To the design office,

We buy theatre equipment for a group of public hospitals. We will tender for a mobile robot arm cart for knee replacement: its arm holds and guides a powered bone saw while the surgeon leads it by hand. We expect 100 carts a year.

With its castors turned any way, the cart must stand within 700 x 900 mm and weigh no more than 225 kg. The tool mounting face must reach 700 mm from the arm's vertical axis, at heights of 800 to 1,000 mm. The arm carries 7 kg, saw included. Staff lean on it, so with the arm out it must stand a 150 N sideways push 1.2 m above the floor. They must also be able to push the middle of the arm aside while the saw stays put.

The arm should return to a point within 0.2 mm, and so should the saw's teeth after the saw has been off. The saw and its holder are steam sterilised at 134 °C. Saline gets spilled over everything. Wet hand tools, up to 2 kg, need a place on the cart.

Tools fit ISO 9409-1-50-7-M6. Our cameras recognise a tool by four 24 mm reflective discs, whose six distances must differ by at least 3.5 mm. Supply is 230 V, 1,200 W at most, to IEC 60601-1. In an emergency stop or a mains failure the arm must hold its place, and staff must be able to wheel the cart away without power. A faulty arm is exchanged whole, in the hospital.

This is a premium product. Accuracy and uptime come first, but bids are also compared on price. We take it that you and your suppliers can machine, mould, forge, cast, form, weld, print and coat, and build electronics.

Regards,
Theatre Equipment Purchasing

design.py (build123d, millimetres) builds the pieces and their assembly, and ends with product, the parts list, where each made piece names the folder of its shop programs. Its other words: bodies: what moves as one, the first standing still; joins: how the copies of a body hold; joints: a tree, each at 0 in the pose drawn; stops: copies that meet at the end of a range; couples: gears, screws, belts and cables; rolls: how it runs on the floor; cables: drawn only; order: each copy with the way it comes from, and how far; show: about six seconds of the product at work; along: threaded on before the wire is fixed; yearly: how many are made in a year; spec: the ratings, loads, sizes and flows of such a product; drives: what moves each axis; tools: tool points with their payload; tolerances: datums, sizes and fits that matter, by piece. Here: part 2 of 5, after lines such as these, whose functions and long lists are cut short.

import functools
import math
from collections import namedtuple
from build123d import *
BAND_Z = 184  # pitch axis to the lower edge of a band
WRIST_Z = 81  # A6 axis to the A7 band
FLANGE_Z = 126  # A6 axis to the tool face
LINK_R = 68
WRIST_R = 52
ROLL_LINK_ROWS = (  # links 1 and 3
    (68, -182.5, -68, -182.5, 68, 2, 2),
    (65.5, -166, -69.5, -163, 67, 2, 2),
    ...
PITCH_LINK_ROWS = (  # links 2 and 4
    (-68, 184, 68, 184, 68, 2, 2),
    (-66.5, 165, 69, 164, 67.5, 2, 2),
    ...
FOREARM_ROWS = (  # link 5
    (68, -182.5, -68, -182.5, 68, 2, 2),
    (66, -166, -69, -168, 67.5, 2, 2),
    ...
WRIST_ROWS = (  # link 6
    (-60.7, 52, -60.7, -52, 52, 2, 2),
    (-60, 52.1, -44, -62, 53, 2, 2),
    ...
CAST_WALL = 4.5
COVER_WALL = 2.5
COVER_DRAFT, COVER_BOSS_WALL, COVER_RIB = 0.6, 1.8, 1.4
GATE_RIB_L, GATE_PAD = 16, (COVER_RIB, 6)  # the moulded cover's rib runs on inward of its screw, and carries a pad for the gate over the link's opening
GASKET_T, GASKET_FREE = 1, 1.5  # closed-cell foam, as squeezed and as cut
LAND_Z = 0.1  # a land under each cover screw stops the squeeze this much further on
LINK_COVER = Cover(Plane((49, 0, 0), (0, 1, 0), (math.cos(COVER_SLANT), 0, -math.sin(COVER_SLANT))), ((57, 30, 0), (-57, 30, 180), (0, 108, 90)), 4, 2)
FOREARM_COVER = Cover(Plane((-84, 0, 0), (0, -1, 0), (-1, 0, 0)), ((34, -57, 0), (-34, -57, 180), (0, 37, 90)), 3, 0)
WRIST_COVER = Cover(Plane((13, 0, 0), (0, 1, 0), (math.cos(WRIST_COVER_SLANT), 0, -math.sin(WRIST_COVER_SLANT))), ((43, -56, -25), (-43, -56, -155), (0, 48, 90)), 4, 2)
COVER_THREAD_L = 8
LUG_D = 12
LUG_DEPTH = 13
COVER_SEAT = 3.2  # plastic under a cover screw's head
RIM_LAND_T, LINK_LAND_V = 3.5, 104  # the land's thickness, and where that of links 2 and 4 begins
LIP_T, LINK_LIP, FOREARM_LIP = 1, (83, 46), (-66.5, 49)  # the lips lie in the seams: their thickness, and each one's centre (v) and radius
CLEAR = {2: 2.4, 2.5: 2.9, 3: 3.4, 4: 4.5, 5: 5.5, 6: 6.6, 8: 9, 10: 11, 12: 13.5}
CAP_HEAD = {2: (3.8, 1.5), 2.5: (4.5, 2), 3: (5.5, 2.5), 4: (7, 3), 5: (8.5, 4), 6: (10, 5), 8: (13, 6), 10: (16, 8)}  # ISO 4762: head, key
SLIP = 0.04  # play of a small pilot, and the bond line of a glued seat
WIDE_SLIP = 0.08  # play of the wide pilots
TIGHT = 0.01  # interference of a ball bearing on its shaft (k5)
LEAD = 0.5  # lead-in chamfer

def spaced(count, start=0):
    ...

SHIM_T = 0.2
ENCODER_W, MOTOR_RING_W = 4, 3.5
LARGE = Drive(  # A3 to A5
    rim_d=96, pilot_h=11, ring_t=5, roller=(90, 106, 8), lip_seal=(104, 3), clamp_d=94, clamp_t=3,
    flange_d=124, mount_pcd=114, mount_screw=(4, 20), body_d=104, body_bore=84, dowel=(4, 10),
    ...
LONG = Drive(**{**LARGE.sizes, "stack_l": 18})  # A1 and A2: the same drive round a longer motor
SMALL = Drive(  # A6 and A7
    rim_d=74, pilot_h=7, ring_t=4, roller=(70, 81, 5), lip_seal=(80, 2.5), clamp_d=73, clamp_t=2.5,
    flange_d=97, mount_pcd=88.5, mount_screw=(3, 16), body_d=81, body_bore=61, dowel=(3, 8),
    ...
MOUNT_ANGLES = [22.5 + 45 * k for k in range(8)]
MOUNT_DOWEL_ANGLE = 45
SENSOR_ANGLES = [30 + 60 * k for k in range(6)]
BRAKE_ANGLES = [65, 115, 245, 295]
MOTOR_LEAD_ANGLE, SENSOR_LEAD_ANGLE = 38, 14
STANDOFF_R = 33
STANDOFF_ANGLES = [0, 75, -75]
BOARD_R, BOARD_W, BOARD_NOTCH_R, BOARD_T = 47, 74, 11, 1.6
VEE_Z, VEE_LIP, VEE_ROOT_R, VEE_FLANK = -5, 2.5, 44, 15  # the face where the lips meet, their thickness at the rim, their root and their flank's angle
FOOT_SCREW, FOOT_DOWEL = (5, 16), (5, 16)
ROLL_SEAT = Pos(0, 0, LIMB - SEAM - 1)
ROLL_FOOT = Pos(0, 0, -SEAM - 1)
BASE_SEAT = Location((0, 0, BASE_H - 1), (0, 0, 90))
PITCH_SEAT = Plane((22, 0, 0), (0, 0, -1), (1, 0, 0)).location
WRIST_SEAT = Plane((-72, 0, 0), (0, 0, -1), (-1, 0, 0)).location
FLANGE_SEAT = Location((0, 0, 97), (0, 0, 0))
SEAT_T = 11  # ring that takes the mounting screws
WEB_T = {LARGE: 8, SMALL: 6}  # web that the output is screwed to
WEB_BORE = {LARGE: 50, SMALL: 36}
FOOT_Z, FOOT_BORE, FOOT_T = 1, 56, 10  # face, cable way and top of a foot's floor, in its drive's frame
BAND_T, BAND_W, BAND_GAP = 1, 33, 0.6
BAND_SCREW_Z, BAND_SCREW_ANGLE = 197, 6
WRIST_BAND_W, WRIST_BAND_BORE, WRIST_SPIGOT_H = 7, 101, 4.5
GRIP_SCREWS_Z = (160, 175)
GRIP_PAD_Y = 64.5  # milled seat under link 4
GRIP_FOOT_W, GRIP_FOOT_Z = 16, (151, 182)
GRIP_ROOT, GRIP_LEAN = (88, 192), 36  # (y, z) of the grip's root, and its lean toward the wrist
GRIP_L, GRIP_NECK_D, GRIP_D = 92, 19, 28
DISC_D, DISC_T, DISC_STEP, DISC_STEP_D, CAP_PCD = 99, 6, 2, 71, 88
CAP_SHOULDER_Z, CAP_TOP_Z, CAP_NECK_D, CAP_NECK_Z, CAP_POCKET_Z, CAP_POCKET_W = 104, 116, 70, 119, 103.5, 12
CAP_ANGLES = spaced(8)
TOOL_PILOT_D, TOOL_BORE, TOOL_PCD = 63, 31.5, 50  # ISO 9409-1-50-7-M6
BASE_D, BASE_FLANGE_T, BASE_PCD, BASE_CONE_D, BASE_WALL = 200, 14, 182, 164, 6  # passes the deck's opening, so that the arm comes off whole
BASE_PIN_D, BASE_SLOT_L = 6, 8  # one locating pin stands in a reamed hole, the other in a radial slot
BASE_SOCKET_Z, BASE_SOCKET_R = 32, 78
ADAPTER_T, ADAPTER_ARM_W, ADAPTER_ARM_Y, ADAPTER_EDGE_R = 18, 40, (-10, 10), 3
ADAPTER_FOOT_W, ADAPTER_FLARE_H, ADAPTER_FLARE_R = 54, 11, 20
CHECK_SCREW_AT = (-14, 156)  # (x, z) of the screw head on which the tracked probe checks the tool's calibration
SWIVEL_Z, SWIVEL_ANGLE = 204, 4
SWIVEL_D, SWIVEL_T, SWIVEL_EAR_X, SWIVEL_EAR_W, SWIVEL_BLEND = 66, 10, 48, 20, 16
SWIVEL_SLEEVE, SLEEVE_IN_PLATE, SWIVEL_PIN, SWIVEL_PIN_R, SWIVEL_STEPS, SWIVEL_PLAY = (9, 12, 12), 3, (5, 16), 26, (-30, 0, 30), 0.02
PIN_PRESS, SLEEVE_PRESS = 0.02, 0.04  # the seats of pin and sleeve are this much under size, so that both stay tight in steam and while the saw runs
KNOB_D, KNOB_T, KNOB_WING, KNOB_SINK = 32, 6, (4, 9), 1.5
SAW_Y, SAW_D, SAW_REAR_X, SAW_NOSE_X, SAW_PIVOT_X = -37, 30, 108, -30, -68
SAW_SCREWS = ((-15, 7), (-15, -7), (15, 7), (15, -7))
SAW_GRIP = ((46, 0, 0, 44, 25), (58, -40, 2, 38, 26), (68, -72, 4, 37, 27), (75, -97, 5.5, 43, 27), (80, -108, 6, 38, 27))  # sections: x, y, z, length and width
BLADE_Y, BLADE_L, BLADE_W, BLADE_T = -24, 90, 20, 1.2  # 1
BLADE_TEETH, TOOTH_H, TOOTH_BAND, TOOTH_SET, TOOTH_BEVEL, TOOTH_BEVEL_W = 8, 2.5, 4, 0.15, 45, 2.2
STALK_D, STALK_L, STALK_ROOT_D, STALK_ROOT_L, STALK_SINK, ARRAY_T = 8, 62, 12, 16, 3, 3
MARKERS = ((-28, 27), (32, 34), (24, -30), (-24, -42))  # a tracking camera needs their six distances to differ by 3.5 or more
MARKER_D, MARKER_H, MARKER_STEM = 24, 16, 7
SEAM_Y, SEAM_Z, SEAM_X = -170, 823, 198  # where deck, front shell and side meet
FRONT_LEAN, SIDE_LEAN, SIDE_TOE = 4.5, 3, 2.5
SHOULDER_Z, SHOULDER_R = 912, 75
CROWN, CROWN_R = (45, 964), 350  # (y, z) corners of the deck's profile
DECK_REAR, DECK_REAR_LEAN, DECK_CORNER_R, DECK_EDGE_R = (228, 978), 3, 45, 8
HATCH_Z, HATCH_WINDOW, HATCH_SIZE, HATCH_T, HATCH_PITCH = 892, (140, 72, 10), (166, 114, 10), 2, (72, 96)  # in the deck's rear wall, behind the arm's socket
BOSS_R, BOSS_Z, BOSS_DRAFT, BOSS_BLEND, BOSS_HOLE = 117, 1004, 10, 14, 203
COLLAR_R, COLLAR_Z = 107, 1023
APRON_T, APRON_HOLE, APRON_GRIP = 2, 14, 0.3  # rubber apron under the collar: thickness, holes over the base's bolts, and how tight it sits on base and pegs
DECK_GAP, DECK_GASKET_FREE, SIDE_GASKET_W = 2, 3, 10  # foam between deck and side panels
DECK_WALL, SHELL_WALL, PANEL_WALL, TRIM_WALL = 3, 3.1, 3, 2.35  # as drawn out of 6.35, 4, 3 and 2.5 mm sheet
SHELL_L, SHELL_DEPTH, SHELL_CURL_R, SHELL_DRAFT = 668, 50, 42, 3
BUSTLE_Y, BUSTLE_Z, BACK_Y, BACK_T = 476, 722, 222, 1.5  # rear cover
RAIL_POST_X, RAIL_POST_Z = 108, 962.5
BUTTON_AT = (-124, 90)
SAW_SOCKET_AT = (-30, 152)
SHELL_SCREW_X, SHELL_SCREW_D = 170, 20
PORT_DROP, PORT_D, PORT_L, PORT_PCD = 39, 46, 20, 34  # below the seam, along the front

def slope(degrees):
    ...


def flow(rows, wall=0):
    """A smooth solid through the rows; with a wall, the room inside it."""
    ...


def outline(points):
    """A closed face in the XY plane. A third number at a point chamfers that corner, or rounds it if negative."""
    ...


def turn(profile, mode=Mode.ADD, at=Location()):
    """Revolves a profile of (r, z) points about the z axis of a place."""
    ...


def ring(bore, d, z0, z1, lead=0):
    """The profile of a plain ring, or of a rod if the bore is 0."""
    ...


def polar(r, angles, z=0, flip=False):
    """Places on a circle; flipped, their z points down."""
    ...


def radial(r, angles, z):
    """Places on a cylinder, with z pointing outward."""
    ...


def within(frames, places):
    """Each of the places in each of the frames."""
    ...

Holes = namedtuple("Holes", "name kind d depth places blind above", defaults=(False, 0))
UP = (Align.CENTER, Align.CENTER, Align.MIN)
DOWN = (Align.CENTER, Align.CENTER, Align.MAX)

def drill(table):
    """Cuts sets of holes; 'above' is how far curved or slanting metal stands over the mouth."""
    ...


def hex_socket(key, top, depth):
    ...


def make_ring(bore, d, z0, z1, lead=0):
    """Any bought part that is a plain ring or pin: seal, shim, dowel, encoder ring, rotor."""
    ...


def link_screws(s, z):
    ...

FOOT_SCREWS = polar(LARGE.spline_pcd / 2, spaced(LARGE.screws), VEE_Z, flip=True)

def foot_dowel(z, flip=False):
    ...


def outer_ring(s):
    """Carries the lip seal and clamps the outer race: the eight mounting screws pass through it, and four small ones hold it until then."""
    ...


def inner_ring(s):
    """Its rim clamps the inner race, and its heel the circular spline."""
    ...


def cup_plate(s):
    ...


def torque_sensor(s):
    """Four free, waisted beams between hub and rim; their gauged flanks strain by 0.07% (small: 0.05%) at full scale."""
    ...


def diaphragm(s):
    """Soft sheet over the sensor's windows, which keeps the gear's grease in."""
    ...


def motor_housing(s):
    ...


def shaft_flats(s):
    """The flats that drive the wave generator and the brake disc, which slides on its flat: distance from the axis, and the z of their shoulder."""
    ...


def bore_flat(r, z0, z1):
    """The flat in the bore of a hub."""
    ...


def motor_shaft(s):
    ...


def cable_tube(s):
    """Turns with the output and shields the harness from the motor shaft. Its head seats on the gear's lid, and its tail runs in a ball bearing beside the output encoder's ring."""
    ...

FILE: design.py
def make_large_outer_ring():
    return outer_ring(LARGE)


def make_small_outer_ring():
    return outer_ring(SMALL)


def make_large_inner_ring():
    return inner_ring(LARGE)


def make_small_inner_ring():
    return inner_ring(SMALL)


def make_large_cup_plate():
    return cup_plate(LARGE)


def make_small_cup_plate():
    return cup_plate(SMALL)


def make_large_torque_sensor():
    return torque_sensor(LARGE)


def make_small_torque_sensor():
    return torque_sensor(SMALL)


def make_large_diaphragm():
    return diaphragm(LARGE)


def make_small_diaphragm():
    return diaphragm(SMALL)


def make_long_motor_housing():
    return motor_housing(LONG)


def make_large_motor_housing():
    return motor_housing(LARGE)


def make_small_motor_housing():
    return motor_housing(SMALL)


def make_long_motor_shaft():
    return motor_shaft(LONG)


def make_large_motor_shaft():
    return motor_shaft(LARGE)


def make_small_motor_shaft():
    return motor_shaft(SMALL)


def make_long_cable_tube():
    return cable_tube(LONG)


def make_large_cable_tube():
    return cable_tube(LARGE)


def make_small_cable_tube():
    return cable_tube(SMALL)


def make_joint_board():
    with BuildPart() as board:
        with BuildSketch():
            Circle(BOARD_R)
            Rectangle(BOARD_R + 1, BOARD_W, align=(Align.MIN, Align.CENTER), mode=Mode.INTERSECT)
            Circle(BOARD_NOTCH_R, mode=Mode.SUBTRACT)
            with Locations(*polar(STANDOFF_R, STANDOFF_ANGLES)):
                Circle(1.6, mode=Mode.SUBTRACT)
        extrude(amount=BOARD_T)
    return board.part


# ---------------------------------------------------------------- bought parts of a drive
def make_circular_spline(s):
    with BuildPart() as spline:
        turn(ring(s.teeth_d + 0.1, s.spline_d, s.z_teeth, s.z_spline, 0.3))  # the fine teeth are drawn as smooth faces
        with PolarLocations(s.spline_pcd / 2, s.screws):
            Hole(CLEAR[s.spline_screw[0]] / 2)
    return spline.part


def make_flexspline(s):
    r, low, top, boss = s.teeth_d / 2 - 0.2, s.z_sensor + SHIM_T, s.z_spline - 0.3, s.boss_d / 2
    with BuildPart() as cup:
        turn([(s.boss_bore / 2, low, 0.3), (boss, low), (boss, low + 0.8), (r, low + 0.8, -2), (r, top), (r - 0.8, top), (r - 0.8, low + 1.5, -1.2),
              (boss, low + 1.5), (boss, low + s.boss_t), (s.boss_bore / 2, low + s.boss_t)])
        with PolarLocations(s.cup_pcd / 2, s.screws):
            Hole(CLEAR[s.cup_screw[0]] / 2)
    return cup.part


def shims(s):
    """The three friction shims that the torque passes: bore, diameter, z, and their screws' circle, angles and size."""
    return {"friction": (s.boss_bore + 1, s.boss_d, s.z_sensor, s.cup_pcd, spaced(s.screws), s.cup_screw[0]),
            "rim": (s.body_bore + 1, s.sensor_d - 1, s.z_sensor, s.sensor_pcd, SENSOR_ANGLES, s.sensor_screw[0]),
            "spline": (s.teeth_d + 2.5, s.spline_d - 1, s.z_spline, s.spline_pcd, spaced(s.screws), s.spline_screw[0])}


def make_friction_shim(s, name):
    bore, d, z, pcd, angles, size = shims(s)[name]
    with BuildPart() as shim:
        turn(ring(bore, d, z, z + SHIM_T))
        with Locations(*polar(pcd / 2, angles, z)):
            Hole(CLEAR[size] / 2)
    return shim.part


def make_wave_generator(s):
    """Its hub is shut in between the shaft's shoulder and the front bearing."""
    r, top = s.teeth_d / 2 - 1.1, s.z_spline - 0.6
    with BuildPart() as plug:
        turn(ring(s.wave_bore, 2 * r, s.z_teeth, top, 0.3))
        turn(ring(s.wave_bore, s.wave_bore + 2, top - 1, s.z_front))
        bore_flat(shaft_flats(s)[0][0], s.z_teeth + 0.3, top - 0.3)
        turn(ring(1.62 * r, 1.86 * r, top - 2, top), Mode.SUBTRACT)  # gap between the races of its flexible bearing
    return plug.part


def make_stator(s):
    outer, inner, top = s.stator_d / 2 - 2, s.gap_d / 2 + 1.3, s.z_stack + s.stack_l
    with BuildPart() as stator:
        turn([(s.gap_d / 2, s.z_stack), (inner, s.z_stack), (inner, s.z_stack - s.winding_h, 1), (outer, s.z_stack - s.winding_h, 1), (outer, s.z_stack), (s.stator_d / 2, s.z_stack, 0.3),
              (s.stator_d / 2, top), (outer, top), (outer, top + s.winding_h, 1), (inner, top + s.winding_h, 1), (inner, top), (s.gap_d / 2, top)])
    return stator.part


def make_rotor(s):
    return make_ring(s.rotor_bore, s.gap_d - 1.2, s.z_stack, s.z_stack + s.stack_l, 0.3)


def make_wave_spring(s):
    """Three waves, drawn at the fitted height."""
    wave = (s.spring.fitted - s.spring.t) / 2
    rims = [Edge.make_spline([at.position + (0, 0, wave + wave * math.cos(math.radians(3 * angle))) for at, angle in zip(polar(d / 2, spaced(36)), spaced(36))], periodic=True)
            for d in (s.spring.bore, s.spring.d)]
    with BuildPart() as spring:
        extrude(Face.make_surface_from_curves(*rims), s.spring.t, dir=(0, 0, 1))
    return spring.part


def make_circlip(s):
    """Flat and without lugs, drawn sprung into its groove."""
    groove, t, width = s.circlip
    with BuildPart() as clip:
        revolve(Plane.XZ * outline(ring(groove, groove + 2 * width, s.z_circlip, s.z_circlip + t)), Axis.Z, 340)
    return clip.part


def make_motor_ring(s):
    return make_ring(s.ring_bore, s.encoder_d, s.z_motor_ring, s.z_motor_ring + MOTOR_RING_W, 0.3)


def make_output_ring(s):
    """Its hub stops on the tail bearing's inner ring."""
    bore, top = s.tail_bearing[0] / 2, s.z_output_ring + ENCODER_W
    with BuildPart() as part:
        turn([(bore, s.z_output_ring, 0.3), (s.encoder_d / 2, s.z_output_ring, 0.3), (s.encoder_d / 2, top, 0.3), (bore + 0.9, top), (bore + 0.9, s.z_motor_ring), (bore, s.z_motor_ring, 0.2)])
    return part.part


def make_brake_body(s):
    with BuildPart() as brake:
        turn(ring(s.hub_d + 2, s.brake_d, s.z_brake, s.z_rear, 0.5))
        turn(ring(0, s.brake_pcd - 5, s.z_rear - 4.6, s.z_rear - 1.9), Mode.SUBTRACT)
        turn(ring(0, s.rear_bearing[1] - 2, s.z_rear - 2, s.z_rear), Mode.SUBTRACT)
        with Locations(*polar(s.brake_pcd / 2, BRAKE_ANGLES, s.z_rear)):
            Hole(CLEAR[s.brake_screw[0]] / 2)
    return brake.part


def make_brake_disc(s):
    with BuildPart() as disc:
        turn(ring(s.hub_d, s.brake_pcd - 6, s.z_rear - 4.5, s.z_rear - 2))
        turn(ring(s.hub_d, s.hub_d + 1.8, s.z_rear - 9, s.z_rear - 2))
        bore_flat(shaft_flats(s)[1][0], s.z_rear - 4.5, s.z_rear - 2)
    return disc.part


def make_encoder_reader(s, z_ring):
    """Sits on the back of the brake, on its +Y side, and reads the rim of the ring at that height."""
    inner, outer = s.encoder_d / 2 + 0.4, s.brake_d / 2
    with BuildPart() as reader:
        for arc, low in ((68, s.z_brake - s.ear_h), (26, min(z_ring, s.z_brake - s.ear_h - 1))):
            revolve((Plane.XZ * outline(ring(2 * inner, 2 * outer, low, s.z_brake))).rotate(Axis.Z, 90 - arc / 2), Axis.Z, arc)
        with Locations(*polar(s.brake_pcd / 2, BRAKE_ANGLES[:2], s.z_brake)):
            Hole(CLEAR[s.brake_screw[0]] / 2)
    return reader.part


def make_gauge_bridge(s):
    """Potted amplifier of the eight strain gauges; it is bonded to the rim, in a window of the sensor."""
    rim = s.pocket_r + s.pocket_w / 2
    with BuildPart() as bridge:
        revolve((Plane.XZ * outline(ring(2 * rim - 10, 2 * rim, s.z_sensor - 4.5, s.z_sensor - 1))).rotate(Axis.Z, SENSOR_LEAD_ANGLE - 32), Axis.Z, 26)
    return bridge.part


# ================================================================ links
# The machined ends of the links are profiles about a drive's axis, in that drive's frame.
def seat_bore(s, mouth):
    """Takes a drive's housing: pilot, mounting face and through bore. The link ends at z = mouth."""
    pilot, bore, end = s.flange_d / 2, s.body_d / 2 + 0.5, s.z_mount - SEAT_T - 1
    return [(0, mouth), (pilot + LEAD, mouth), (pilot, mouth - LEAD), (pilot, s.z_mount), (bore, s.z_mount), (bore, end), (0, end)]


def seat_holes(s, at):
    return [Holes("drive screws", "tap", s.mount_screw[0], SEAT_T, within(at, polar(s.mount_pcd / 2, MOUNT_ANGLES, s.z_mount))),
            Holes("drive dowel", "ream", s.dowel[0], SEAT_T, within(at, polar(s.mount_pcd / 2, [MOUNT_DOWEL_ANGLE], s.z_mount)))]


def web_bore(s, mouth):
    """Takes a drive's output: room for the housing's flange, pilot, face and cable hole."""
    room, pilot, step, end = s.flange_d / 2 + 1, s.rim_d / 2, 0.5 - s.pilot_h, WEB_T[s] + 3
    return [(0, mouth), (room, mouth), (room, step), (pilot, step, LEAD), (pilot, 0), (WEB_BORE[s] / 2, 0), (WEB_BORE[s] / 2, end), (0, end)]


def web_holes(s, at):
    return [Holes("output screws", "drill", CLEAR[s.link_screw[0]], WEB_T[s] + 2, within(at, [p * Rot(180, 0, 0) for p in link_screws(s, 0)])),
            Holes("output dowel", "ream", s.dowel[0], s.dowel[1] / 2 + 0.5, within(at, polar(s.dowel_r, [0], 0, flip=True)), True),
            Holes("screw seats", "face", 2 * s.link_screw[0] + 2, 0, within(at, link_screws(s, WEB_T[s])), above=4)]


FOOT_SOCKET = [(0, FOOT_Z - 1), (FOOT_BORE / 2 + LEAD + 1, FOOT_Z - 1), (FOOT_BORE / 2, FOOT_Z + LEAD), (FOOT_BORE / 2, FOOT_T + 1), (0, FOOT_T + 1)]
FOOT_HOLES = [Holes("foot dowel", "ream", FOOT_DOWEL[0], FOOT_T - FOOT_Z, within(ROLL_FOOT, foot_dowel(FOOT_Z, True))),
              Holes("foot screws", "tap", FOOT_SCREW[0], FOOT_T - FOOT_Z, within(ROLL_FOOT, [place * Pos(0, 0, VEE_Z - FOOT_Z) for place in FOOT_SCREWS]))]
RIM_Z = BAND_Z - ROLL_SEAT.position.Z  # where the band's seat begins
RIM_TOP = -LARGE.pilot_h - 0.2
RIM_R = LINK_R - BAND_T
RIM = [(0, RIM_Z - 1), (RIM_R, RIM_Z - 1), (RIM_R, RIM_TOP, LEAD), (0, RIM_TOP)]
BAND_ANGLES = [side + way * BAND_SCREW_ANGLE for side in (90, 270) for way in (-1, 1)]
BAND_HOLES = Holes("band screws", "tap", 3, 5.5, radial(RIM_R, BAND_ANGLES, BAND_SCREW_Z))
PITCH_MOUTH = -PITCH_SEAT.position.X  # the pitch seam, in the drive's frame
WRIST_MOUTH = WRIST_SEAT.position.X + 61
WRIST_RIM_TOP = WRIST_Z + WRIST_SPIGOT_H - FLANGE_SEAT.position.Z
GRIP_PLACES = [Plane((0, GRIP_PAD_Y, z), (1, 0, 0), (0, 1, 0)).location for z in GRIP_SCREWS_Z]
GRIP_PAD = (GRIP_FOOT_W + 4, GRIP_FOOT_Z[1] - GRIP_FOOT_Z[0] + 3, 4)
GRIP_HOLES = Holes("grip screws", "tap", 5, 8, GRIP_PLACES, True)


def cover_places(cover, z=0):
    return [cover.plane.location * Pos(u, v, z) for u, v, _ in cover.screws]


def cover_holes(cover):
    return Holes("cover screws", "tap", cover.thread, COVER_THREAD_L, cover_places(cover), True)


def lugs(cover, z0, z1):
    """The lugs of a cover's screws, each reaching out into the wall."""
    with BuildPart() as part:
        with BuildSketch(cover.plane.offset(z0)):
            for u, v, way in cover.screws:
                with Locations(Location((u, v), way) * Pos(20, 0)):
                    SlotCenterToCenter(40, LUG_D)
        extrude(amount=z1 - z0)
    return part.solids()


def fill(at, d, z0, z1):
    """Keeps solid metal at a link's end."""
    turn(ring(0, d, z0, z1), Mode.SUBTRACT, at)


@functools.cache
def roll_link_room():
    with BuildPart() as room:
        add(flow(ROLL_LINK_ROWS, CAST_WALL))
        fill(ROLL_FOOT, 150, -5, FOOT_T)
        fill(PITCH_SEAT, 131, LARGE.z_mount - SEAT_T, 0)
    return room.part


@functools.cache
def pitch_link_room(grip=False):
    with BuildPart() as room:
        add(flow(PITCH_LINK_ROWS, CAST_WALL))
        fill(ROLL_SEAT, 150, LARGE.z_mount - SEAT_T, 0)
        fill(PITCH_SEAT, 135, PITCH_MOUTH - 2, WEB_T[LARGE] + 1.6)
        with Locations(LINK_COVER.plane.location * Pos(0, LINK_LAND_V, -RIM_LAND_T)):
            Box(100, 40, 20, align=(Align.CENTER, Align.MIN, Align.MIN), mode=Mode.SUBTRACT)  # land for the tip of the cover
        add(lugs(LINK_COVER, -LUG_DEPTH, 4), mode=Mode.SUBTRACT)
        if grip:
            with Locations((0, LARGE.body_d / 2 + 1.5, GRIP_FOOT_Z[0] + 2)):
                Box(14, 20, 40, align=(Align.CENTER, Align.MIN, Align.MIN), mode=Mode.SUBTRACT)
    return room.part


@functools.cache
def forearm_room():
    with BuildPart() as room:
        add(flow(FOREARM_ROWS, CAST_WALL))
        fill(ROLL_FOOT, 150, -5, FOOT_T)
        fill(WRIST_SEAT, 106, WRIST_MOUTH - 2, WEB_T[SMALL] + 1.6)
        with Locations(FOREARM_COVER.plane.location * Pos(0, -100, -RIM_LAND_T)):
            Box(100, 56, 20, align=UP, mode=Mode.SUBTRACT)  # land for the tail of the cover
        add(lugs(FOREARM_COVER, -LUG_DEPTH, 4), mode=Mode.SUBTRACT)
    return room.part


@functools.cache
def wrist_room():
    with BuildPart() as room:
        add(flow(WRIST_ROWS, CAST_WALL))
        fill(WRIST_SEAT, 130, SMALL.z_mount - SEAT_T, 0)
        fill(FLANGE_SEAT, 130, SMALL.z_mount - SEAT_T, 0)
        add(lugs(WRIST_COVER, -LUG_DEPTH, 4), mode=Mode.SUBTRACT)
    return room.part


def make_roll_link():
    """Links 1 and 3: the foot stands on a roll drive, and the barrel holds a pitch drive."""
    with BuildPart() as link:
        add(flow(ROLL_LINK_ROWS))
        add(roll_link_room(), mode=Mode.SUBTRACT)
        turn(FOOT_SOCKET, Mode.SUBTRACT, ROLL_FOOT)
        turn(seat_bore(LARGE, PITCH_MOUTH - 0.3), Mode.SUBTRACT, PITCH_SEAT)
        drill(FOOT_HOLES + seat_holes(LARGE, PITCH_SEAT))
    return link.part


@functools.cache
def pitch_link(grip):
    """Links 2 and 4: the web is screwed to a pitch drive under the cover, and the rim holds a roll drive."""
    with BuildPart() as link:
        add(flow(PITCH_LINK_ROWS))
        add(pitch_link_room(grip), mode=Mode.SUBTRACT)
        split(bisect_by=LINK_COVER.plane, keep=Keep.BOTTOM)
        turn(RIM, at=ROLL_SEAT)
        turn(seat_bore(LARGE, RIM_TOP), Mode.SUBTRACT, ROLL_SEAT)
        turn(web_bore(LARGE, PITCH_MOUTH), Mode.SUBTRACT, PITCH_SEAT)
        drill([*seat_holes(LARGE, ROLL_SEAT), *web_holes(LARGE, PITCH_SEAT), BAND_HOLES, cover_holes(LINK_COVER)])
        if grip:
            with BuildSketch(Plane.XZ.offset(-GRIP_PAD_Y)):
                with Locations((0, sum(GRIP_FOOT_Z) / 2)):
                    RectangleRounded(*GRIP_PAD)
            extrude(amount=-6, mode=Mode.SUBTRACT)
            drill([GRIP_HOLES])
    return link.part


def make_shoulder_link():
    return pitch_link(False)


def make_elbow_link():
    return pitch_link(True)


@functools.cache
def make_forearm_link():
    with BuildPart() as link:
        add(flow(FOREARM_ROWS))
        add(forearm_room(), mode=Mode.SUBTRACT)
        split(bisect_by=FOREARM_COVER.plane, keep=Keep.BOTTOM)
        turn(FOOT_SOCKET, Mode.SUBTRACT, ROLL_FOOT)
        turn(web_bore(SMALL, WRIST_MOUTH), Mode.SUBTRACT, WRIST_SEAT)
        drill([*FOOT_HOLES, *web_holes(SMALL, WRIST_SEAT), cover_holes(FOREARM_COVER)])
    return link.part


@functools.cache
def make_wrist_housing():
    """Link 6 holds the drives of A6 and A7."""
    with BuildPart() as link:
        add(flow(WRIST_ROWS))
        add(wrist_room(), mode=Mode.SUBTRACT)
        split(bisect_by=WRIST_COVER.plane, keep=Keep.BOTTOM)
        turn([(0, WRIST_RIM_TOP - 6), ((WRIST_BAND_BORE - SLIP) / 2, WRIST_RIM_TOP - 6), ((WRIST_BAND_BORE - SLIP) / 2, WRIST_RIM_TOP, LEAD), (0, WRIST_RIM_TOP)], at=FLANGE_SEAT)
        turn(seat_bore(SMALL, WRIST_MOUTH - 0.3), Mode.SUBTRACT, WRIST_SEAT)
        turn(seat_bore(SMALL, WRIST_RIM_TOP), Mode.SUBTRACT, FLANGE_SEAT)
        drill([*seat_holes(SMALL, WRIST_SEAT), *seat_holes(SMALL, FLANGE_SEAT), cover_holes(WRIST_COVER)])
    return link.part


def wells(cover, wall=0):
    """The drafted wells and scoops that a cover's screw heads sit in; with a wall, their bosses."""
    r, floor, top = CAP_HEAD[cover.thread][0] / 2 + 0.5 + wall, 0 if wall else GASKET_T + COVER_SEAT, 70
    scoop, well = outline([(-r, -r, -r), (20 + r, -r, -r), (20 + r, r, -r), (-r, r, -r)]), Face(Wire.make_circle(r))
    return [at * Rot(0, 0, way) * Solid.extrude_taper(scoop if k < cover.scoops else well, (0, 0, top - floor), -COVER_DRAFT)
            for k, (at, (_, _, way)) in enumerate(zip(cover_places(cover, floor), cover.screws))]


def cover_room(rows, cover):
    bosses, inward = wells(cover, COVER_BOSS_WALL), GATE_RIB_L if cover is LINK_COVER else 0
    with BuildPart() as room:
        add(flow(rows, COVER_WALL))
        add(bosses, mode=Mode.SUBTRACT)
        for at, (_, _, way) in list(zip(cover_places(cover), cover.screws))[cover.scoops:]:
            extrude(at * Rot(0, 0, way) * Pos(20 - inward / 2, 0) * Face.make_rect(40 + inward, COVER_RIB), 70, taper=-COVER_DRAFT, mode=Mode.SUBTRACT)
    return room.part


def cover_skin(rows, cover, lip):
    with BuildPart() as skin:
        add(flow(rows))
        if lip:
            v, r = lip
            turn(ring(0, 2 * r, 0, GASKET_T + LIP_T), at=cover.plane.location * Pos(0, v))
    return skin.part


def link_cover(rows, cover, lip=None):
    skin, recesses = cover_skin(rows, cover, lip), wells(cover)
    with BuildPart() as shell:
        add(skin)
        add(cover_room(rows, cover), mode=Mode.SUBTRACT)
        split(bisect_by=cover.plane.offset(GASKET_T), keep=Keep.TOP)
        add(recesses, mode=Mode.SUBTRACT)
        for at in cover_places(cover):
            turn(ring(0, 2 * cover.thread, LAND_Z, GASKET_T), at=at)
        drill([Holes("screws", "drill", CLEAR[cover.thread], 5, cover_places(cover, GASKET_T + COVER_SEAT))])
    return shell.part


def gasket(link, cover):
    """Follows the rim that the cover closes, and rings each screw; it lies flat in the cover's plane, and is drawn as cut."""
    rim = min(link.faces().filter_by(cover.plane), key=lambda face: abs(cover.plane.to_local_coords(face.center()).Z))
    with BuildPart() as part:
        extrude(cover.plane.to_local_coords(rim), GASKET_FREE, dir=(0, 0, 1))
        with Locations(*[screw[:2] for screw in cover.screws]):
            Hole(cover.thread + 0.15)
    return part.part


GATE_AT = cover_places(LINK_COVER, LAND_Z)[2] * Pos(0, 1 + GATE_PAD[1] / 2 - GATE_RIB_L)


def make_link_cover():
    shell = link_cover(PITCH_LINK_ROWS, LINK_COVER, LINK_LIP)
    with BuildPart() as cover:
        add(shell)
        with Locations(GATE_AT):
            Box(*GATE_PAD, GASKET_T - LAND_Z, align=UP)
    return cover.part


def make_forearm_cover():
    return link_cover(FOREARM_ROWS, FOREARM_COVER, FOREARM_LIP)


def make_wrist_cover():
    return link_cover(WRIST_ROWS, WRIST_COVER)


def make_link_gasket():
    return gasket(make_shoulder_link(), LINK_COVER)


def make_forearm_gasket():
    return gasket(make_forearm_link(), FOREARM_COVER)


def make_wrist_gasket():
    return gasket(make_wrist_housing(), WRIST_COVER)


BAND_ARC = 180 - math.degrees(BAND_GAP / RIM_R)


def make_band():
    """Half of the band that hides a roll joint's screws."""
    with BuildPart() as band:
        revolve((Plane.XZ * outline(ring(2 * RIM_R, 2 * LINK_R, BAND_Z + 0.2, BAND_Z + BAND_W - 0.2))).rotate(Axis.Z, -BAND_ARC / 2), Axis.Z, BAND_ARC)
        drill([Holes("screws", "drill", CLEAR[3], 3, radial(LINK_R + 1, (90 - BAND_SCREW_ANGLE, BAND_SCREW_ANGLE - 90), BAND_SCREW_Z))])
    return band.part


WRIST_BAND_PROFILE = ring(WRIST_BAND_BORE, 2 * WRIST_R + 0.6, WRIST_Z, WRIST_Z + WRIST_BAND_W, 0.3)


def make_wrist_band():
    with BuildPart() as band:
        turn(WRIST_BAND_PROFILE)
    return band.part


def base_profile():
    top = BASE_SEAT.position.Z
    mount, inner = top + LARGE.z_mount, BASE_CONE_D / 2 - BASE_WALL
    return [(inner, 0), (BASE_D / 2, 0, 1), (BASE_D / 2, BASE_FLANGE_T, 1), (BASE_CONE_D / 2, BASE_FLANGE_T), (LINK_R, top + RIM_Z - 5), (LINK_R, top + RIM_TOP, LEAD),
            (LARGE.flange_d / 2, top + RIM_TOP, LEAD), (LARGE.flange_d / 2, mount), (LARGE.body_d / 2 + 0.5, mount), (LARGE.body_d / 2 + 0.5, mount - SEAT_T), (LINK_R - BASE_WALL, mount - SEAT_T)]


BASE_BOLTS = polar(BASE_PCD / 2, spaced(4, 45), BASE_FLANGE_T)
BASE_PIN_HOLE, BASE_PIN_SLOT = polar(BASE_PCD / 2, (0, 180), BASE_FLANGE_T)
BASE_SOCKET = radial(BASE_SOCKET_R, [90], BASE_SOCKET_Z)
BASE_HOLES = [*seat_holes(LARGE, BASE_SEAT), Holes("base bolts", "drill", CLEAR[8], BASE_FLANGE_T, BASE_BOLTS), Holes("locating pin", "ream", BASE_PIN_D, BASE_FLANGE_T, [BASE_PIN_HOLE]),
              Holes("socket's seat", "face", 22, 0, BASE_SOCKET, above=5), Holes("socket", "tap", 16, 7, BASE_SOCKET)]


def base_slot():
    return BASE_PIN_SLOT * SlotOverall(BASE_SLOT_L, BASE_PIN_D)


def make_arm_base():
    slot = base_slot()
    with BuildPart() as base:
        turn(base_profile())
        drill(BASE_HOLES)
        extrude(slot, -BASE_FLANGE_T, mode=Mode.SUBTRACT)
    return base.part


# ---------------------------------------------------------------- grip under the forearm, in the frame of link 4
GRIP_AT = Location((0, *GRIP_ROOT), (GRIP_LEAN - 90, 0, 0))

GRIP_FOOT_T = 9
GRIP_FOOT_HOLES = [Holes("foot screws", "drill", CLEAR[5], GRIP_FOOT_T, [p * Pos(0, 0, GRIP_FOOT_T) for p in GRIP_PLACES]),
                   Holes("their heads", "face", 10, 0, [p * Pos(0, 0, GRIP_FOOT_T) for p in GRIP_PLACES], above=30),
                   Holes("grip screw", "tap", 8, 12, [GRIP_AT], True)]


def grip_bracket_outline():
    """(y, z) corners of the bracket's side."""
    near, far = [(GRIP_AT * Pos(0, v, 0)).position for v in (11, -11)]
    return [(GRIP_PAD_Y, GRIP_FOOT_Z[0]), (GRIP_PAD_Y, GRIP_FOOT_Z[1]), (LINK_R + 2, GRIP_FOOT_Z[1], -3.5), (LINK_R + 2, far.Z), (far.Y, far.Z), (near.Y, near.Z),
            (near.Y, GRIP_FOOT_Z[0] + 10), (LINK_R + 14, GRIP_FOOT_Z[0] - 27), (LINK_R + 4, GRIP_FOOT_Z[0] - 27), (LINK_R + 2, GRIP_FOOT_Z[0], -3.5)]


def make_grip_bracket():
    with BuildPart() as bracket:
        extrude(Plane.YZ * outline(grip_bracket_outline()), GRIP_FOOT_W / 2, both=True)
        drill(GRIP_FOOT_HOLES)
    return bracket.part


GRIP_SEAT = 30  # where the screw's head bears
GRIP_PROFILE = [(CLEAR[8] / 2, 0), (GRIP_NECK_D / 2, 0, LEAD), (GRIP_NECK_D / 2, 44), (GRIP_D / 2, 58), (GRIP_D / 2, GRIP_L, 2), (7.5, GRIP_L, 1), (7.5, GRIP_SEAT), (CLEAR[8] / 2, GRIP_SEAT)]


def make_grip():
    with BuildPart() as grip:
        turn(GRIP_PROFILE)
    return grip.part


# ---------------------------------------------------------------- tool flange, in the frame of link 6
DISC_Z = FLANGE_SEAT.position.Z
DISC_TOP = DISC_Z + DISC_T
DISC_LOW = DISC_Z + 0.5 - SMALL.pilot_h
DISC_SEAT = DISC_TOP - DISC_STEP  # where the tool flange bears
DISC_PROFILE = [(SMALL.rim_d / 2, DISC_LOW, LEAD), ((DISC_D - WIDE_SLIP) / 2, DISC_LOW, 0.3), ((DISC_D - WIDE_SLIP) / 2, DISC_SEAT, LEAD), (DISC_STEP_D / 2, DISC_SEAT), (DISC_STEP_D / 2, DISC_TOP),
                (SMALL.lid_boss_d / 2 + 1, DISC_TOP), (SMALL.lid_boss_d / 2 + 1, DISC_Z), (SMALL.rim_d / 2, DISC_Z)]
DISC_HOLES = [Holes("output screws", "drill", CLEAR[SMALL.link_screw[0]], DISC_T, link_screws(SMALL, DISC_TOP)),
              Holes("output dowel", "ream", SMALL.dowel[0], DISC_T, polar(SMALL.dowel_r, [0], DISC_TOP)),
              Holes("flange screws", "tap", 4, DISC_SEAT - DISC_LOW, polar(CAP_PCD / 2, CAP_ANGLES, DISC_SEAT))]
CAP_LOW = WRIST_Z + WRIST_BAND_W + 0.5
TOOL_FLANGE_PROFILE = [(DISC_D / 2, CAP_LOW, LEAD), (WRIST_R, CAP_LOW, 0.3), (WRIST_R, CAP_TOP_Z, CAP_SHOULDER_Z - CAP_TOP_Z), (CAP_NECK_D / 2, CAP_TOP_Z), (CAP_NECK_D / 2, CAP_NECK_Z, LEAD),
                       ((TOOL_PILOT_D - SLIP) / 2, CAP_NECK_Z), ((TOOL_PILOT_D - SLIP) / 2, FLANGE_Z, LEAD), (TOOL_BORE / 2, FLANGE_Z, LEAD), (TOOL_BORE / 2, DISC_TOP + 5),
                       (32, DISC_TOP + 5), (32, DISC_TOP + 0.5), (DISC_STEP_D / 2 + 0.5, DISC_TOP + 0.5), (DISC_STEP_D / 2 + 0.5, DISC_SEAT), (DISC_D / 2, DISC_SEAT)]
TOOL_ANGLES = spaced(8, 90)  # the first takes the dowel
TOOL_FLANGE_HOLES = [Holes("tool screws", "tap", 6, 10, polar(TOOL_PCD / 2, TOOL_ANGLES[1:], FLANGE_Z), True), Holes("tool dowel", "ream", 6, 7, polar(TOOL_PCD / 2, TOOL_ANGLES[:1], FLANGE_Z), True),
                     Holes("flange screws", "drill", CLEAR[4], CAP_POCKET_Z - DISC_SEAT, polar(CAP_PCD / 2, CAP_ANGLES, CAP_POCKET_Z))]


def make_flange_disc():
    with BuildPart() as disc:
        turn(DISC_PROFILE)
        drill(DISC_HOLES)
    return disc.part


def make_tool_flange():
    """Its face is ISO 9409-1-50-7-M6."""
    with BuildPart() as flange:
        turn(TOOL_FLANGE_PROFILE)
        with BuildSketch(Plane.XY.offset(CAP_POCKET_Z)):
            with PolarLocations(CAP_PCD / 2 + 10, len(CAP_ANGLES)):
                SlotCenterToCenter(20, CAP_POCKET_W)
        extrude(amount=15, mode=Mode.SUBTRACT)
        drill(TOOL_FLANGE_HOLES)
    return flange.part


# ================================================================ saw, in the frame of the tool flange
ADAPTER_TOP = FLANGE_Z + ADAPTER_T
ADAPTER_PROFILE = [(0, FLANGE_Z - 5), ((TOOL_BORE - SLIP) / 2, FLANGE_Z - 5, LEAD), ((TOOL_BORE - SLIP) / 2, FLANGE_Z), (TOOL_PILOT_D / 2, FLANGE_Z, 0.3), (TOOL_PILOT_D / 2, ADAPTER_TOP, 1), (0, ADAPTER_TOP)]
ADAPTER_SCREWS = polar(TOOL_PCD / 2, (45, 135, 225, 270, 315), ADAPTER_TOP - 6.5)
ARM_SCREWS = polar(9, (0, 180), FLANGE_Z + 4, flip=True)
ADAPTER_HOLES = [Holes("screw heads", "face", 11, 0, ADAPTER_SCREWS, above=6.5), Holes("tool screws", "drill", CLEAR[6], ADAPTER_T - 6.5, ADAPTER_SCREWS),
                 Holes("arm screw heads", "face", 11, 0, ARM_SCREWS, above=9), Holes("arm screws", "drill", CLEAR[6], ADAPTER_T - 4, ARM_SCREWS),
                 Holes("dowel", "ream", 6, 7, polar(TOOL_PCD / 2, TOOL_ANGLES[:1], FLANGE_Z, flip=True), True)]
SWIVEL_Y = ADAPTER_ARM_Y[0] - SWIVEL_T


def facing(x, y, z=0):
    """A place on the saw's side of the flange, with z along the swivel's axis."""
    return Plane((x, y, SWIVEL_Z + z), (1, 0, 0), (0, 1, 0)).location


SWIVELLED = facing(0, 0) * Rot(0, 0, SWIVEL_ANGLE) * facing(0, 0).inverse()  # the index pin sets the saw at this angle
KNOB_AT = facing(0, ADAPTER_ARM_Y[1] - KNOB_SINK)
CHECK_SCREW = facing(CHECK_SCREW_AT[0], ADAPTER_ARM_Y[1], CHECK_SCREW_AT[1] - SWIVEL_Z)
UNDER_ARM = facing(0, ADAPTER_ARM_Y[0]) * Rot(0, 180, 0)
ARM_HOLES = [Holes("knob's collar", "face", KNOB_D + 1, 0, [KNOB_AT], above=KNOB_SINK), Holes("knob", "drill", CLEAR[8], ADAPTER_ARM_Y[1] - KNOB_SINK - ADAPTER_ARM_Y[0], [KNOB_AT]),
             Holes("check screw", "tap", 3, 5, [CHECK_SCREW], True), Holes("sleeve", "bore", SWIVEL_SLEEVE[1] - SLEEVE_PRESS, SWIVEL_SLEEVE[2] - SLEEVE_IN_PLATE, [UNDER_ARM]),
             Holes("index pin", "ream", SWIVEL_PIN[0] + SWIVEL_PLAY, 9, within(UNDER_ARM, polar(SWIVEL_PIN_R, [90 - SWIVEL_ANGLE + step for step in SWIVEL_STEPS])), True),
             Holes("arm screws", "tap", 6, 13, polar(9, (0, 180), ADAPTER_TOP, flip=True), True)]
SAW_PLACES = [facing(x, ADAPTER_ARM_Y[0], z) for x, z in SAW_SCREWS]
STALK_AT = Pos(SWIVEL_EAR_X, ADAPTER_ARM_Y[0] - STALK_SINK + STALK_ROOT_D / 2, SWIVEL_Z)
STALK_SCREW = Plane((0, STALK_ROOT_D / 2 - 1.5, 0), (1, 0, 0), (0, 1, 0)).location
SWIVEL_HOLES = [Holes("sleeve", "bore", SWIVEL_SLEEVE[1] + TIGHT + SWIVEL_PLAY, SLEEVE_IN_PLATE + 0.5, [facing(0, ADAPTER_ARM_Y[0])]),
                Holes("knob", "tap", 8, SWIVEL_T - SLEEVE_IN_PLATE - 0.5, [facing(0, ADAPTER_ARM_Y[0] - SLEEVE_IN_PLATE - 0.5)]),
                Holes("index pin", "ream", SWIVEL_PIN[0] - PIN_PRESS, SWIVEL_T, [facing(0, ADAPTER_ARM_Y[0], -SWIVEL_PIN_R)]), Holes("saw screws", "sink", 4, SWIVEL_T, SAW_PLACES),
                Holes("stalk screw", "tap", 4, SWIVEL_T, [facing(SWIVEL_EAR_X, ADAPTER_ARM_Y[0])])]
STALK_PROFILE = [(0, -STALK_ROOT_L / 2), (STALK_ROOT_D / 2, -STALK_ROOT_L / 2, 1), (STALK_ROOT_D / 2, STALK_ROOT_L / 2), (STALK_D / 2, STALK_ROOT_L / 2 + 10), (STALK_D / 2, STALK_L + ARRAY_T, LEAD), (0, STALK_L + ARRAY_T)]
STALK_HOLES = [Holes("screw's head", "face", 8, 0, [STALK_SCREW], above=1.5), Holes("screw", "drill", CLEAR[4], STALK_ROOT_D - 1.5, [STALK_SCREW])]
ARRAY_AT = STALK_AT * Pos(0, 0, STALK_L)
ARRAY_HOLES = [Holes("markers", "tap", 3, ARRAY_T, [Pos(x, y, ARRAY_T) for x, y in MARKERS])]
BLADE_AT = facing(SAW_PIVOT_X, BLADE_Y)


def make_adapter_disc():
    with BuildPart() as disc:
        turn(ADAPTER_PROFILE)
        drill(ADAPTER_HOLES)
    return disc.part


def adapter_arm_face(below=0):
    """Its outline in the XZ plane; the flared foot may run on below the disc's face."""
    half, foot = ADAPTER_ARM_W / 2, ADAPTER_FOOT_W / 2 + below * (ADAPTER_FOOT_W - ADAPTER_ARM_W) / 2 / ADAPTER_FLARE_H
    side = [(foot, ADAPTER_TOP - below), (half, ADAPTER_TOP + ADAPTER_FLARE_H, -ADAPTER_FLARE_R), (half, SWIVEL_Z + half, -half)]
    return Plane.XZ.offset(-ADAPTER_ARM_Y[1]) * outline([*side, *[(-x, *rest) for x, *rest in side[::-1]]])


def make_adapter_arm():
    with BuildPart() as arm:
        extrude(adapter_arm_face(10), ADAPTER_ARM_Y[1] - ADAPTER_ARM_Y[0])
        fillet([e for face in arm.faces().filter_by(Plane.XZ) for e in face.edges() if e.center().Z > ADAPTER_TOP - 9], ADAPTER_EDGE_R)
        split(bisect_by=Plane.XY.offset(ADAPTER_TOP), keep=Keep.TOP)
        drill(ARM_HOLES)
    return arm.part


def swivel_plate_face():
    with BuildSketch() as face:
        Circle(SWIVEL_D / 2)
        RectangleRounded(SWIVEL_EAR_X + 10, SWIVEL_EAR_W, 4, align=(Align.MIN, Align.CENTER))
        fillet([v for v in face.vertices() if 25 < v.X < SWIVEL_D / 2 - 0.1], SWIVEL_BLEND)
    return face.sketch


def make_swivel_plate():
    side = Plane(facing(0, SWIVEL_Y)) * swivel_plate_face()
    with BuildPart() as plate:
        extrude(side, SWIVEL_T)
        chamfer(plate.faces().sort_by(Axis.Y)[-1].edges(), 1)
        turn(ring(0, STALK_ROOT_D, -SWIVEL_EAR_W, SWIVEL_EAR_W), Mode.SUBTRACT, STALK_AT)
        drill(SWIVEL_HOLES)
    return plate.part


def make_stalk():
    with BuildPart() as stalk:
        turn(STALK_PROFILE)
        drill(STALK_HOLES)
    return stalk.part


def make_array_frame():
    """No two markers stand alike, so that the camera tells the tool's pose."""
    with BuildPart() as frame:
        with BuildSketch():
            Circle(9)
            for marker in MARKERS:
                SlotCenterPoint((marker[0] / 2, marker[1] / 2), marker, 7)
            Circle(STALK_D / 2 + 0.05, mode=Mode.SUBTRACT)
        extrude(amount=ARRAY_T)
        drill(ARRAY_HOLES)
    return frame.part


def make_marker():
    with BuildPart() as marker:
        turn([(0, -ARRAY_T), (1.5, -ARRAY_T), (1.5, 0), (3.5, 0), (3.5, MARKER_STEM), (8, MARKER_STEM + 1), (9, MARKER_H - 2), (MARKER_D / 2, MARKER_H - 1.5), (MARKER_D / 2, MARKER_H), (7, MARKER_H), (6, MARKER_H - 2), (0, MARKER_H - 2)])
    return marker.part


def make_knob():
    with BuildPart() as knob:
        turn([(0, -28), (4, -28), (4, 0), (KNOB_D / 2, 0), (KNOB_D / 2, KNOB_T, 1), (0, KNOB_T)])
        extrude(Plane.XZ * outline([(-15, 1), (15, 1), (15, KNOB_T + KNOB_WING[1], -6), (-15, KNOB_T + KNOB_WING[1], -6)]), KNOB_WING[0] / 2, both=True)
    return knob.part


SAW_AXIS = Plane((0, SAW_Y, SWIVEL_Z), (0, 1, 0), (1, 0, 0)).location


SAW_INLET_D, SAW_INLET_L = 12, 6


def make_saw_body():
    with BuildPart() as body:
        turn([(0, SAW_NOSE_X), (SAW_D / 2, SAW_NOSE_X), (SAW_D / 2, SAW_REAR_X, -2), (SAW_INLET_D / 2, SAW_REAR_X), (SAW_INLET_D / 2, SAW_REAR_X - 3), (0, SAW_REAR_X - 3)], at=SAW_AXIS)
        with Locations(facing(0, SWIVEL_Y)):
            Box(48, 22, 14, align=DOWN)
        for x, y, z, length, width in SAW_GRIP:
            with BuildSketch(Plane(facing(x, SAW_Y + y, z))):
                RectangleRounded(length, width, 10.5)
        loft()
        with Locations(facing(14, SAW_Y - 26)):
            Box(40, 10, 16)  # trigger
        drill([Holes("mounting", "drill", 4, 8, [facing(x, SWIVEL_Y, z) for x, z in SAW_SCREWS])])
    return body.part


def make_saw_inlet():
    with BuildPart() as inlet:
        turn([(0, 0), (SAW_INLET_D / 2, 0), (SAW_INLET_D / 2, SAW_INLET_L, LEAD), (4, SAW_INLET_L), (4, 1), (0, 1)], at=SAW_AXIS * Pos(0, 0, SAW_REAR_X - 3))
    return inlet.part


def make_saw_head():
    with BuildPart() as head:
        turn([(0, SAW_NOSE_X), (16, SAW_NOSE_X, 1), (16, SAW_NOSE_X - 12, 1), (10, SAW_NOSE_X - 15), (10, SAW_PIVOT_X), (0, SAW_PIVOT_X)], at=SAW_AXIS)
        for x in (SAW_NOSE_X - 4, SAW_NOSE_X - 9):
            turn(ring(30.4, 34, x, x + 1), Mode.SUBTRACT, SAW_AXIS)  # rings of the collar
        turn([(0, -2.5), (13, -2.5, 1), (13, -34, 2), (9, -34), (9, -42, 1), (0, -42)], at=BLADE_AT)
        extrude(BLADE_AT * Plane.YZ.location * outline([(-18, -35, -2), (18, -35, -2), (18, -45, -4), (-18, -45, -4)]), 2, both=True)  # wing key of the blade's clamp
        turn(ring(0, 10.05, -24, 0), Mode.SUBTRACT, BLADE_AT)
        turn(ring(0, 14.05, -20.03, -15.97), Mode.SUBTRACT, BLADE_AT)
    return head.part


BLADE_PINS = ((0, 7), (0, -7))


def make_saw_spindle():
    with BuildPart() as spindle:
        turn([(0, -23), (5, -23), (5, -20), (7, -20), (7, -16), (5, -16), (5, -2), (11, -2), (11, 0), (2.5, 0), (2.5, -9), (0, -9)])
        with Locations(*BLADE_PINS):
            Cylinder(1.4, BLADE_T - 0.2, align=UP)
    return spindle.part


def make_blade_clamp():
    with BuildPart() as clamp:
        turn([(0, -8), (2.5, -8), (2.5, 0), (11, 0), (11, 5, 1), (8, 5), (8, 4), (0, 4)])
        hex_socket(3, 4, 3)
    return clamp.part


TOOTH_POINTS = [(-BLADE_L + TOOTH_H * (1 - k % 2), BLADE_W * (0.5 - k / BLADE_TEETH / 2)) for k in range(2 * BLADE_TEETH + 1)]
# Each tooth's y, the z of its tip, and the way in which its bevel rises from there.
TOOTH_TIPS = [(y, *((-TOOTH_SET, 1), (BLADE_T + TOOTH_SET, -1))[k % 2]) for k, (_, y) in enumerate(TOOTH_POINTS[1::2])]


def blade_face():
    with BuildSketch() as face:
        add(outline([(10, -BLADE_W / 2, -8), (10, BLADE_W / 2, -8), *TOOTH_POINTS]))
        Circle(CLEAR[5] / 2, mode=Mode.SUBTRACT)
        with Locations(*BLADE_PINS):
            Circle(1.5, mode=Mode.SUBTRACT)
        with Locations((-40, 0), (-55, 0), (-70, 0)):
            RectangleRounded(11, 9, 2, mode=Mode.SUBTRACT)
    return face.sketch


def make_blade():  # fitted only for the operation
    blank, kerf = Pos(0, 0, -TOOTH_SET) * blade_face(), BLADE_T + 2 * TOOTH_SET
    with BuildPart() as blade:
        extrude(blank, kerf)
        for z, side in ((0, Align.MAX), (BLADE_T, Align.MIN)):
            with Locations((TOOTH_BAND - BLADE_L, 0, z)):
                Box(2 * BLADE_L, 2 * BLADE_W, 1, align=(Align.MIN, Align.CENTER, side), mode=Mode.SUBTRACT)
        for y, z, rise in TOOTH_TIPS:
            wedge = [(-BLADE_L, z), (kerf / slope(TOOTH_BEVEL) - BLADE_L, z + rise * kerf), (-BLADE_L, z + rise * kerf)]
            extrude(Plane.XZ.offset(-y) * outline(wedge), TOOTH_BEVEL_W / 2, both=True, mode=Mode.SUBTRACT)
    return blade.part


# ================================================================ cart skin
def front_y(z):
    return SEAM_Y + (z - SEAM_Z) * slope(FRONT_LEAN)


def deck_rear_y(z):
    return DECK_REAR[0] + (DECK_REAR[1] - z) * slope(DECK_REAR_LEAN)


def side_x(y, z):
    return SEAM_X - (y - SEAM_Y) * slope(SIDE_TOE) - (z - SEAM_Z) * slope(SIDE_LEAN)


FRONT = Plane((0, SEAM_Y, SEAM_Z), (1, 0, 0), (0, -1, slope(FRONT_LEAN)))
RIGHT = Plane((SEAM_X, SEAM_Y, SEAM_Z), (-slope(SIDE_TOE), 1, 0), (1, slope(SIDE_TOE), slope(SIDE_LEAN)))
LEFT = Plane((-SEAM_X, SEAM_Y, SEAM_Z), (-slope(SIDE_TOE), -1, 0), (-1, slope(SIDE_TOE), slope(SIDE_LEAN)))
DECK_SLOPE = math.degrees(math.atan2(DECK_REAR[1] - CROWN[1], DECK_REAR[0] - CROWN[0]))


def on_deck(x, y):
    return Location((x, y, CROWN[1] + (y - CROWN[0]) * slope(DECK_SLOPE)), (DECK_SLOPE, 0, 0))


def on_side(points):
    """(y, z) corners as they lie in the plane of the right side."""
    return [(*tuple(RIGHT.to_local_coords(Vector(side_x(y, z), y, z)))[:2], *rest) for y, z, *rest in points]


def shrunk(face, by):
    return Face(face.outer_wire().offset_2d(-by)) if by else face


def creases(part):
    """Edges where two faces meet at an angle."""
    return [edge for edge in part.edges() if len(faces := [f for f in part.faces() if edge in f.edges()]) == 2
            and faces[0].normal_at(edge @ 0.5).get_angle(faces[1].normal_at(edge @ 0.5)) > 5]


def deck_body(wall):
    """The deck's outside, or with a wall the form that it is drawn over."""
    low = SEAM_Z - 30
    profile = [(front_y(low), low), (deck_rear_y(low), low), DECK_REAR, (*CROWN, -CROWN_R), (front_y(SHOULDER_Z), SHOULDER_Z, -SHOULDER_R)]
    with BuildPart() as body:
        extrude(Plane.YZ * shrunk(outline(profile), wall), 250, both=True)
        for side in (LEFT, RIGHT):
            split(bisect_by=side.offset(-DECK_GAP - wall), keep=Keep.BOTTOM)
        fillet([e for e in body.edges() if e.center().Y > DECK_REAR[0] - 5 and abs((e % 0.5).Z) > 0.9], DECK_CORNER_R - wall)
        fillet([e for e in creases(body.part) if e.center().Z > low + 10], DECK_EDGE_R - wall)
        r, top = BOSS_R - wall * slope(45 - BOSS_DRAFT / 2), BOSS_Z - wall
        turn([(0, 850), (r + (top - 850) * slope(BOSS_DRAFT), 850), (r, top, wall - DECK_EDGE_R), (0, top)])
        fillet([e for e in creases(body.part) if e.center().Z > low + 10], BOSS_BLEND + wall)
    return body.part


SHELL_SCREWS = [FRONT.location * Pos(x, 0) for x in (-SHELL_SCREW_X, SHELL_SCREW_X)]
RAIL_POSTS = [Plane((x, BACK_Y, RAIL_POST_Z), (1, 0, 0), (0, 1, 0)).location for x in (-RAIL_POST_X, RAIL_POST_X)]
DECK_OPENINGS = (((0, 0), BOSS_HOLE), (BUTTON_AT, 23), (SAW_SOCKET_AT, 17))
HATCH = Plane((0, deck_rear_y(HATCH_Z), HATCH_Z), (-1, 0, 0), (0, 1, slope(DECK_REAR_LEAN))).location
WINDOW = Plane(HATCH.position, (-1, 0, 0), -FRONT.z_dir)  # routed with the deck standing on its front wall
HATCH_SCREWS = GridLocations(*HATCH_PITCH, 3, 2).local_locations
RIVET_NUT_HOLE, RIVET_NUT_HEAD, HATCH_HOLE = 6, 9, 5
DECK_HOLES = [Holes("shell screws", "drill", CLEAR[8], 6, SHELL_SCREWS, above=1), Holes("rail posts", "drill", 17, 10, [p * Pos(0, 0, 10) for p in RAIL_POSTS]),
              Holes("rivet nuts", "drill", RIVET_NUT_HOLE, DECK_WALL + 1, within(HATCH, HATCH_SCREWS))]


def make_deck():
    with BuildPart() as deck:
        add(deck_body(0))
        add(deck_body(DECK_WALL), mode=Mode.SUBTRACT)
        split(bisect_by=Plane.XY.offset(SEAM_Z + 0.5), keep=Keep.TOP)
        for (x, y), d in DECK_OPENINGS:
            with Locations((x, y, SHOULDER_Z + 40)):
                Cylinder(d / 2, 80, align=UP, mode=Mode.SUBTRACT)
        with BuildSketch(WINDOW):
            RectangleRounded(*HATCH_WINDOW)
        extrude(amount=4 * DECK_WALL, both=True, mode=Mode.SUBTRACT)
        drill(DECK_HOLES)
    return deck.part


def make_hatch():
    """Closes the window through which a hand plugs the arm in."""
    with BuildPart() as hatch:
        with BuildSketch():
            RectangleRounded(*HATCH_SIZE)
            with Locations(*HATCH_SCREWS):
                Circle(HATCH_HOLE / 2, mode=Mode.SUBTRACT)
        extrude(amount=HATCH_T)
    return hatch.part


def make_hatch_gasket():
    """Drawn as cut; the heads of the rivet nuts stop its squeeze."""
    with BuildPart() as frame:
        with BuildSketch():
            RectangleRounded(*HATCH_SIZE)
            RectangleRounded(*HATCH_WINDOW, mode=Mode.SUBTRACT)
            with Locations(*HATCH_SCREWS):
                Circle(RIVET_NUT_HEAD / 2 + 0.25, mode=Mode.SUBTRACT)
        extrude(amount=GASKET_FREE)
    return frame.part


def make_rivet_nut():
    """M4, drawn before it is set."""
    with BuildPart() as nut:
        turn([(2, -10), (RIVET_NUT_HOLE / 2, -10, 0.4), (RIVET_NUT_HOLE / 2, 0), (RIVET_NUT_HEAD / 2, 0), (RIVET_NUT_HEAD / 2, GASKET_T), (2.35, GASKET_T), (2.35, -5.5), (2, -5.5)])
    return nut.part


def make_collar():
    """Half of the cap between the deck and the foot of link 1. Its two pegs plug the apron's holes."""
    hole, low, pegs = LINK_R + 1.5, BOSS_Z + APRON_T, BASE_PCD / 2
    with BuildPart() as collar:
        revolve((Plane.XZ * outline([(hole, COLLAR_Z), (hole + 6, COLLAR_Z, -20), (COLLAR_R, BOSS_Z + 6, -4), (COLLAR_R, low), (COLLAR_R - 3, low), (COLLAR_R - 3, low + 2),
                                     (hole + 5, COLLAR_Z - 3), (hole, COLLAR_Z - 3)])).rotate(Axis.Z, 0.2), Axis.Z, 179.6)
        for at in polar(pegs, (45, 135)):
            turn([(0, BOSS_Z - 3), ((APRON_HOLE + APRON_GRIP) / 2, BOSS_Z - 3, 1.5), ((APRON_HOLE + APRON_GRIP) / 2, low + 4.2), (0, low + 8.5)], at=at)
    return collar.part


def make_apron():
    """Grips the arm's base and lies on the deck's boss, so that what runs down the arm is shed outside the cart."""
    with BuildPart() as apron:
        with BuildSketch():
            Circle(COLLAR_R)
            Circle(LINK_R - APRON_GRIP, mode=Mode.SUBTRACT)
            with PolarLocations(BASE_PCD / 2, 4, 45):
                Circle(APRON_HOLE / 2, mode=Mode.SUBTRACT)
        extrude(amount=APRON_T)
    return apron.part


def make_deck_gasket():
    """Lies between the deck's side and a side panel, under the deck's rounded edge; drawn as cut, in the plane of the right side."""
    low, end = SEAM_Z + 1, DECK_REAR[0] - DECK_CORNER_R
    edge = outline(on_side([(front_y(low - 100), low - 100), (end + 100, low - 100), (end + 100, on_deck(0, end + 100).position.Z), (*CROWN, -CROWN_R), (front_y(SHOULDER_Z), SHOULDER_Z, -SHOULDER_R)]))
    with BuildPart() as strip:
        with BuildSketch():
            add(shrunk(edge, DECK_EDGE_R + 1))
            add(shrunk(edge, DECK_EDGE_R + 1 + SIDE_GASKET_W), mode=Mode.SUBTRACT)
            add(outline(on_side([(SEAM_Y - 50, low), (end, low), (end, BOSS_Z), (SEAM_Y - 50, BOSS_Z)])), mode=Mode.INTERSECT)
        extrude(amount=DECK_GASKET_FREE)
    return strip.part


def make_ledge_gasket():
    """Lies between the edge of the rear cover's ledge and a side panel; drawn as cut."""
    with BuildPart() as strip:
        Box(BUSTLE_Y - BACK_Y, SIDE_GASKET_W, GASKET_FREE, align=UP)
    return strip.part


def shell_body(wall):
    """The front shell in the plane of the front, z outward; with a wall, its form."""
    deep = SHELL_DEPTH + 20
    top, low = [FRONT.from_local_coords((0, y, -SHELL_DEPTH)) for y in (0, -SHELL_L)]
    wide = [side_x(p.Y, p.Z) - 0.5 for p in (top, low)]
    with BuildPart() as body:
        extrude(Plane.YZ * shrunk(outline([(30, 0), (-SHELL_L, 0, -SHELL_CURL_R), (-SHELL_L - deep * slope(5), -deep), (30, -deep)]), wall), 260, both=True)
        for way in (1, -1):
            split(bisect_by=Plane((way * wide[0], 0, -SHELL_DEPTH), z_dir=(way, (wide[1] - wide[0]) / SHELL_L, slope(SHELL_DRAFT))).offset(-wall), keep=Keep.BOTTOM)
        fillet([e for e in creases(body.part) if e.center().Z > 10 - deep and e.center().Y < 20], DECK_EDGE_R - wall)
    return body.part


PORT_AT = FRONT.location * Pos(0, -PORT_DROP)
SHELL_OPENINGS = (((0, -PORT_DROP), 21), ((SHELL_SCREW_X, 0), CLEAR[8]), ((-SHELL_SCREW_X, 0), CLEAR[8]))
